**Background**

Builders of heater controls, soft starters and rectifiers mount thyristor modules or three-phase solid state relays in control cabinets. These devices lose about 1.2 W per ampere, summed over their poles. They need a heat sink, sold bare, that bolts to the cabinet's vertical plate. The user supplies the device, thermal paste, screws and, for higher loads, a fan.

**Goals**

- Keep the device's base at or below 80 °C in 40 °C cabinet air: at 20 A without a fan, and at 30 A with one.
- Accept either kind of device on the same product without rework.
- Allow the four M5 panel screws to be driven from the front with the device in place.
- Provide a bare-metal earth connection for an M5 ring lug, 10 mm across the ring.

**Constraints**

- Volume: 20,000 a year.
- Envelope without fan: 110 mm wide, 120 mm long, 90 mm high. Mass: at most 550 g.
- Thyristor modules: 20 or 34 mm wide, up to 94 mm long, two M5 screws at 80 mm centres.
- Relay: up to 105 mm long and 75 mm wide, fully supported, four M4 screws at 48 × 96 mm.
- Device seat: flat within 0.05 mm per 100 mm. Each M5 device screw must hold 2 kN of preload.
- Fan: 80 mm square frame, four M4 screws on a 71.5 mm square. It must clear the cabinet plate.
- Handling: 350 N sideways at the seat's edge when mounted, and an 80 N thumb push on any exposed edge, without permanent bending.
- Indoor cabinet air, continuous duty.
- The maker is a general metalworking firm with machining, sheet metal and welding, and has outside suppliers for castings, extrusions, mouldings, heat treatment and surface finishing.

**Design reasoning**

**Twenty amperes in a warm cabinet**

At 1.2 W per ampere, 20 A is 24 W and 30 A is 36 W. Only 40 K lies between 40 °C air and an 80 °C device base. I allow 0.1 K/W for the paste joint, which takes 2.4 K at 24 W. The sink therefore has about 37.6 K to work with in still air.

The other demands are geometric. The relay needs a seat 105 mm long and 75 mm wide. The fan frame is 80 mm square. The panel screws have to be reached past the device. These three settle most of the outline before any fin is drawn.

**Where the heat goes down**

The obvious layout is a comb: a plate with fins pointing at the panel. At the brief's 120 mm length and 90 mm height, nine 2 mm fins under a 5 mm plate 80 mm wide have a section of 1,930 mm². That is 625 g, over the limit. The gaps would be 7.75 mm wide and 85 mm deep, a ratio of 11, which asks for long, weak tongues in an extrusion die.

Five fins cure the mass and bring the ratio down to 4.9. The middle one then stands in the way of the M5 drill and tap, and the comb still has no feet for the panel screws.

So I put two thick webs either side of the centre line and grow short fins sideways from them. A base joins the webs at the bottom and becomes the mounting feet. The section is a hollow H, open at both ends, and it is mounted with its length vertical so that air rises through it.

Filling the space between the webs would give a thicker heat path. It would also add 22 × 70.5 × 108 mm of aluminium, or 450 g, and remove the channel's cooling surface. The core stays hollow.

**Pad, webs and fins**

The pad is 80 mm wide, 108 mm long and 5 mm thick. At 105 mm, the longest relay would end flush with the seat and have no clearance to a fan's frame. The extra 3 mm leave it 1.5 mm at each end. The webs are 4 mm thick and 22 mm apart. A 20 mm module sits between them, and a 34 mm module covers both. Together the webs have 2 × 4 × 108 = 864 mm² of section. If all 24 W travelled 36 mm down them, the drop would be 24 × 0.036 / (200 × 0.000864) = 5 K, so the lower fins still work.

Each web carries five fins at 11.4 mm pitch, reaching 19.5 mm. The gaps are 9.4 mm at the root and 10.2 mm at the tip, so the reach is about twice the gap. That suits both the die and rising air. The tips end 5.5 mm inside the pad's edge, which shelters them.

Leaving out the seat and the underside, the cooled perimeter is about 870 mm. Over 108 mm of length that is 0.094 m². The sink then needs an average of 24 / (0.094 × 37.6) = 6.8 W/m²K from convection and radiation together. Without the fins the area falls to about 0.054 m² and the need rises to 12 W/m²K, too much to expect from still air.

A fin tapers from 2 mm to 1.2 mm. An 80 N thumb on its tip, spread over 20 mm, gives 80 × 19.5 / (20 × 2² / 6) = 117 MPa at the root. The proof stress of 6063-T6 is about 170 MPa. A 1.5 mm root would see 208 MPa and bend. The same push on a flange's edge, 35.5 mm from the web, gives only 80 × 35.5 / (20 × 3.5² / 6) = 70 MPa.

**Feet that a screwdriver can reach**

The panel screws stand 91 mm apart, 45.5 mm either side of centre, so a driver 10 mm across passes the pad's edge at 40 mm with 0.5 mm to spare. A 10 mm washer then ends at 50.5 mm, which makes the base 101 mm wide. The washer's inner edge is 1 mm from the rib's face. With the screws 90 mm apart it would sit right at the edge of the rib's root radius, and a screw pushed hard into the slot could make it ride up.

The 5.5 mm slots are open to the flange edges. A closed hole there would leave only 2.25 mm of metal outside it, and an open slot accepts panel holes drilled slightly too far apart. Along the length the screw has only 0.25 mm of play each way.

The base is 3.5 mm thick. If a 350 N pull at seat height tips the sink about the far web's foot, it lifts one screw line with 350 × 80 / 60.5 = 463 N. At the web, 30.5 mm away, the flange sees 463 × 30.5 / (108 × 3.5² / 6) = 64 MPa. If the pull is at one end and only half the length carries it, this doubles to 128 MPa.

**Threads for two devices and a fan**

Two M5 holes at 80 mm lie on the centre line and open into the channel. Four M4 holes at 48 × 96 mm open beside the webs, with over 12 mm of room for the tap above the top fin. All six run through the pad, so chips fall out.

The M5 torque limit is 2.5 N m, which gives 2.5 / (0.2 × 0.005) = 2,500 N dry. The thread has 4.8 mm below its mouth chamfer, and I estimate that it strips at about 5.7 kN. This short engagement is why the alloy is in the T6 temper.

The fan screws use four grooves in the profile: two under the pad's edges and two between low ribs on the flanges. Closed round ports would each need another core in the die; open mouths avoid that. The grooves are extruded at 2.8 mm and drilled to 3.3 mm at the fan end, so the drill places the thread and not the die. They are then tapped M4, 12 mm deep. The 2.5 mm mouth leaves metal nearly three quarters of the way round the thread.

The fan's centre is 40.75 mm above the panel. Its frame clears the plate by 0.75 mm and stands 0.75 mm above the seat.

**One profile, one die**

At 20,000 a year and 0.487 kg each, the maker uses over 9.7 tonnes of profile, enough to justify a porthole die. The die asks for a symmetric section, a single void and rounded corners, here 0.5 mm. No second piece is needed.

The sequence matters:

1. Saw the aged profile to 108 mm.
2. Face the pad from 0.5 mm of extra stock, and brush it.
3. Clear anodise, so that the seat and fins radiate well and resist corrosion.
4. Mill the slots and the earth land, then drill and tap. These surfaces stay bare.
5. Deburr and wash.

The earth land is 12 mm wide and 0.3 mm deep, round the right-hand slot at the fan end. It takes the 10 mm lug under the panel screw, and exceeds it by 0.7 mm when the screw is centred in the slot's round end. With panel holes 90 mm apart and the same land, only 0.2 mm would be left. A screw pushed hard inwards would use this up, and the lug could catch the land's edge. A tilted lug earths poorly.

**Putting it into service**

Everything bought belongs to the installer: paste, screws, washers, device and fan. The device goes on first, its screws tightened in turn. The fan follows at 1 N m, then the sink is bolted to the plate with its fins upright, and the earth lug goes under its panel screw.

**Check against the brief**

- **20 A, still air, 40 °C:** to be tested. I estimate 1.35 K/W for the sink at worst, so 24 × 1.45 = 35 K and a 75 °C base.
- **30 A with fan, 40 °C:** to be tested. At an estimated 0.77 K/W, 36 × 0.87 = 31 K and a 71 °C base.
- **Both device types:** met for fit, by separate hole patterns and a seat 108 mm long and 79 mm wide between its rounded edges. The modules' torque is open, as told below. A 105 mm relay ends 1.5 mm short of a fan's frame.
- **Panel screws from the front:** met, for drivers up to 10 mm across.
- **Earth connection:** met. The land exceeds the lug by 0.7 mm with the screw centred in the slot's round end, and by 0.45 mm with the screw pushed hard inwards.
- **Envelope:** met at 101 × 108 × 80 mm, within 110 × 120 × 90 mm.
- **Mass:** met at about 487 g, against at most 550 g.
- **Seat flatness:** to be tested after facing and anodising.
- **2 kN per M5 screw:** 2.5 kN at the torque limit; stripping strength to be tested.
- **Fan fit:** met, with 0.75 mm to the plate.
- **Handling loads:** met by calculation, at 128 MPa in the flange and 117 MPa in a fin, where the proof stress is about 170 MPa.
- **Indoor air, continuous duty:** met for corrosion, by anodising, with bare aluminium only where it is machined afterwards. The steady temperature awaits the two tests above.
- **Volume:** suits the extrusion die.

Several weak spots remain. Without a fan, 33 A is only a rating for about 25 °C air, so devices must be derated in a warm cabinet. The M5 limit of 2.5 N m is below what some modules ask for, and paste on the thread raises the preload and reduces the margin. This stays open: before release, the buyer must say which modules will be fitted and whether their makers allow 2.5 N m. If they don't, the pad must be thickened for longer threads. A relay must not overhang the fan end, because the frame stands above the seat.

design.py (build123d, millimetres) builds the pieces and their assembly, and ends with product, the parts list, where each made piece names the folder of its shop programs. Its other words: bodies: what moves as one, the first standing still; order: each copy with the way it comes from, and how far; stands: false if it is held, hung or bolted down; mounted: what a wall, door or bench holds; yearly: how many are made in a year; spec: the ratings, loads, sizes and flows of such a product; tools: tool points with their payload.

FILE: design.py
from build123d import *


# Extruded section
LENGTH = 108
HEIGHT = 80
PAD_WIDTH = 80
PAD_THICK = 5
BASE_WIDTH = 101
BASE_THICK = 3.5
CHANNEL_WIDTH = 22
CHANNEL_FLOOR = 4.5
WEB_THICK = 4
CORNER_R = 0.5

# Tapered fins on each web
FIN_COUNT = 5
FIN_FIRST = 16
FIN_PITCH = 11.4
FIN_REACH = 19.5
FIN_ROOT = 2
FIN_TIP = 1.2

# Chamfer at the mouth of each tapped hole
MOUTH_CHAMFER = 0.2

# Seat of a 20 or 34 mm thyristor module (sink 20, sink 34): two M5 at 80
MODULE_THREAD = 5
MODULE_CENTRES = 80

# Seat of a three-phase solid state relay up to 105 long: four M4 at 48 x 96
RELAY_THREAD = 4
RELAY_ACROSS = 48
RELAY_ALONG = 96

# Screw grooves on the 71.5 square of an 80 mm fan, tapped M4 at the rear end.
# They are extruded a little narrow, so that the drill places the threads, not the die
FAN_SQUARE = 71.5
FAN_THREAD = 4
FAN_THREAD_DEPTH = 12
FAN_CORE = 3.3
FAN_CORE_DEPTH = 14.5
GROOVE_D = 2.8
GROOVE_MOUTH = 2.5
GROOVE_LOW = 5
GROOVE_HIGH = GROOVE_LOW + FAN_SQUARE
FAN_CENTRE = GROOVE_LOW + FAN_SQUARE / 2
RIBS_WIDTH = 7.5
RIBS_HEIGHT = 7

# Open slots for four M5 panel screws, whose ISO 7089 washers lie flat beside the ribs
SLOT_WIDTH = 5.5
SLOT_ACROSS = 91
SLOT_ALONG = 90
SLOT_CHAMFER = 0.5

# Bare land round the right rear slot, for an M5 earth lug under the panel screw
EARTH_WIDTH = 12
EARTH_REACH = 10.7
EARTH_DEPTH = 0.3

SIDES = (-1, 1)
CORNERS = ((-1, -1), (1, -1), (1, 1), (-1, 1))
MODULE_HOLES = [(0, s * MODULE_CENTRES / 2) for s in SIDES]
RELAY_HOLES = [(i * RELAY_ACROSS / 2, j * RELAY_ALONG / 2) for i, j in CORNERS]
GROOVES = [(s * FAN_SQUARE / 2, z) for z in (GROOVE_LOW, GROOVE_HIGH) for s in SIDES]


def sink_section():
    """The hollow H section, with the base's underside on the x axis."""
    web_face = CHANNEL_WIDTH / 2 + WEB_THICK
    pad_under = HEIGHT - PAD_THICK
    groove_x = FAN_SQUARE / 2
    upward, downward = (Align.CENTER, Align.MIN), (Align.CENTER, Align.MAX)
    with BuildSketch() as profile:
        # Right half: base, core, pad and fins
        Rectangle(BASE_WIDTH / 2, BASE_THICK, align=Align.MIN)
        Rectangle(web_face, pad_under, align=Align.MIN)
        with Locations((0, pad_under)):
            Rectangle(PAD_WIDTH / 2, PAD_THICK, align=Align.MIN)
        with Locations([(web_face, FIN_FIRST + i * FIN_PITCH) for i in range(FIN_COUNT)]):
            Polygon((0, -FIN_ROOT / 2), (FIN_REACH, -FIN_TIP / 2),
                    (FIN_REACH, FIN_TIP / 2), (0, FIN_ROOT / 2), align=None)

        # Ribs on the flange, and the mouths of the screw grooves
        with Locations((groove_x, 0)):
            Rectangle(RIBS_WIDTH, RIBS_HEIGHT, align=upward)
        with Locations((groove_x, GROOVE_LOW)):
            Rectangle(GROOVE_MOUTH, GROOVE_D, align=upward, mode=Mode.SUBTRACT)
        with Locations((groove_x, GROOVE_HIGH)):
            Rectangle(GROOVE_MOUTH, GROOVE_D, align=downward, mode=Mode.SUBTRACT)
        mirror(about=Plane.YZ)

        # Air channel, die radii and the grooves' round cores
        with Locations((0, CHANNEL_FLOOR)):
            Rectangle(CHANNEL_WIDTH, pad_under - CHANNEL_FLOOR, align=upward, mode=Mode.SUBTRACT)
        fillet(profile.vertices(), CORNER_R)
        with Locations(GROOVES):
            Circle(GROOVE_D / 2, mode=Mode.SUBTRACT)
    return profile.sketch


def make_heat_sink():
    profile = sink_section()
    with BuildPart() as sink:
        with BuildSketch(Plane.XZ):
            add(profile)
        extrude(amount=LENGTH / 2, both=True)

        # Tapped holes through the pad; the module's two open into the channel
        for thread, holes in ((MODULE_THREAD, MODULE_HOLES), (RELAY_THREAD, RELAY_HOLES)):
            with Locations([(x, y, HEIGHT) for x, y in holes]):
                CounterSinkHole(thread / 2, thread / 2 + MOUTH_CHAMFER, PAD_THICK, 90)

        # Fan threads
        with Locations([Plane((x, LENGTH / 2, z), z_dir=(0, 1, 0)) for x, z in GROOVES]):
            Hole(FAN_CORE / 2, FAN_CORE_DEPTH)
            CounterSinkHole(FAN_THREAD / 2, FAN_THREAD / 2 + MOUTH_CHAMFER, FAN_THREAD_DEPTH, 90)

        # Mounting slots, open to the flange edges and chamfered on the washers' side
        with BuildSketch():
            with GridLocations(BASE_WIDTH, SLOT_ALONG, 2, 2):
                SlotCenterToCenter(BASE_WIDTH - SLOT_ACROSS, SLOT_WIDTH)
        extrude(amount=BASE_THICK, mode=Mode.SUBTRACT)
        with BuildSketch(-Plane.XY.offset(BASE_THICK)):
            with GridLocations(BASE_WIDTH, SLOT_ALONG, 2, 2):
                SlotCenterToCenter(BASE_WIDTH - SLOT_ACROSS, SLOT_WIDTH + 2 * SLOT_CHAMFER)
        extrude(amount=SLOT_CHAMFER, taper=45, mode=Mode.SUBTRACT)

        # Earth land, cut through the anodising
        with BuildSketch(Plane.XY.offset(BASE_THICK - EARTH_DEPTH)):
            with Locations((BASE_WIDTH / 2, SLOT_ALONG / 2)):
                SlotOverall(2 * EARTH_REACH, EARTH_WIDTH)
        extrude(amount=EARTH_DEPTH + CORNER_R, mode=Mode.SUBTRACT)
    return sink.part


if __name__ == "__main__":
    heat_sink = make_heat_sink()
    assembly = Compound(children=[
        Location((0, 0, 0)) * heat_sink,  # Heat sink-1
    ])

product = {
    "name": "Thyristor module heat sink",
    "yearly": 20000,
    "pieces": {
        # The pad's short threads need the T6 temper
        "Heat sink": {"folder": "heat_sink", "material": "aluminium 6063-T6", "finish": "anodised aluminium"},
    },
    "bodies": {"sink": ["Heat sink-1"]},
    "order": [{"put": ["Heat sink-1"]}],
    # Bolted to a cabinet plate in use; device, fan and all screws are the installer's
    "stands": False, "mounted": ["Heat sink-1"],
    "spec": {
        "size": [BASE_WIDTH, LENGTH, HEIGHT],
        "grams": 487,
        # Duty of the device on the pad, with the fins upright. The amps are the sum over its
        # poles, at 1.2 V each: one pole of 33 A, or a three-phase relay at 11 A a phase.
        "volts": 400, "amps": 33, "hz": 50, "watts_lost": 40, "cooling": "AN",
        "amps_a_pole": {"module": 33, "three-phase relay": 11},
        # The rating's air and device base temperatures, and what is left of it in a warm cabinet
        "air_c": 25, "base_c": 80,
        "watts_in_40_c_air": {"AN, free-standing": 27, "AN, on a 2 mm steel plate": 36, "AF, 80 mm fan": 45},
        # Highest torques for the aluminium threads, whatever the device's own base would bear
        "newton_metres": {"module M5": 2.5, "relay M4": 1.2, "fan M4": 1},
        # Freed by its four panel screws
        "swap": {"pull": [0, 0, 1], "grip": "Heat sink-1", "release": "screws", "live": False, "tools": True},
        # A hand's full force on the pad's edge, and a thumb on a fin's tip
        "loads": [
            {"on": "Heat sink-1", "newtons": 400, "way": [-1, 0, 0], "at": [PAD_WIDTH / 2, 0, GROOVE_HIGH]},
            {"on": "Heat sink-1", "newtons": 100, "way": [0, 0, -1],
             "at": [CHANNEL_WIDTH / 2 + WEB_THICK + FIN_REACH, 0, FIN_FIRST]},
        ],
        "mates": [
            ["Heat sink-1", "sink 20", [0, 0, HEIGHT], [0, 0, 1]],
            ["Heat sink-1", "sink 34", [0, 0, HEIGHT], [0, 0, 1]],
            ["Heat sink-1", f"holes {FAN_SQUARE}", [0, LENGTH / 2, FAN_CENTRE], [0, 1, 0]],
            ["Heat sink-1", "three-phase relay seat", [0, 0, HEIGHT], [0, 0, 1]],
            ["Heat sink-1", "slotted panel foot", [0, 0, 0], [0, 0, -1]],
        ],
    },
}
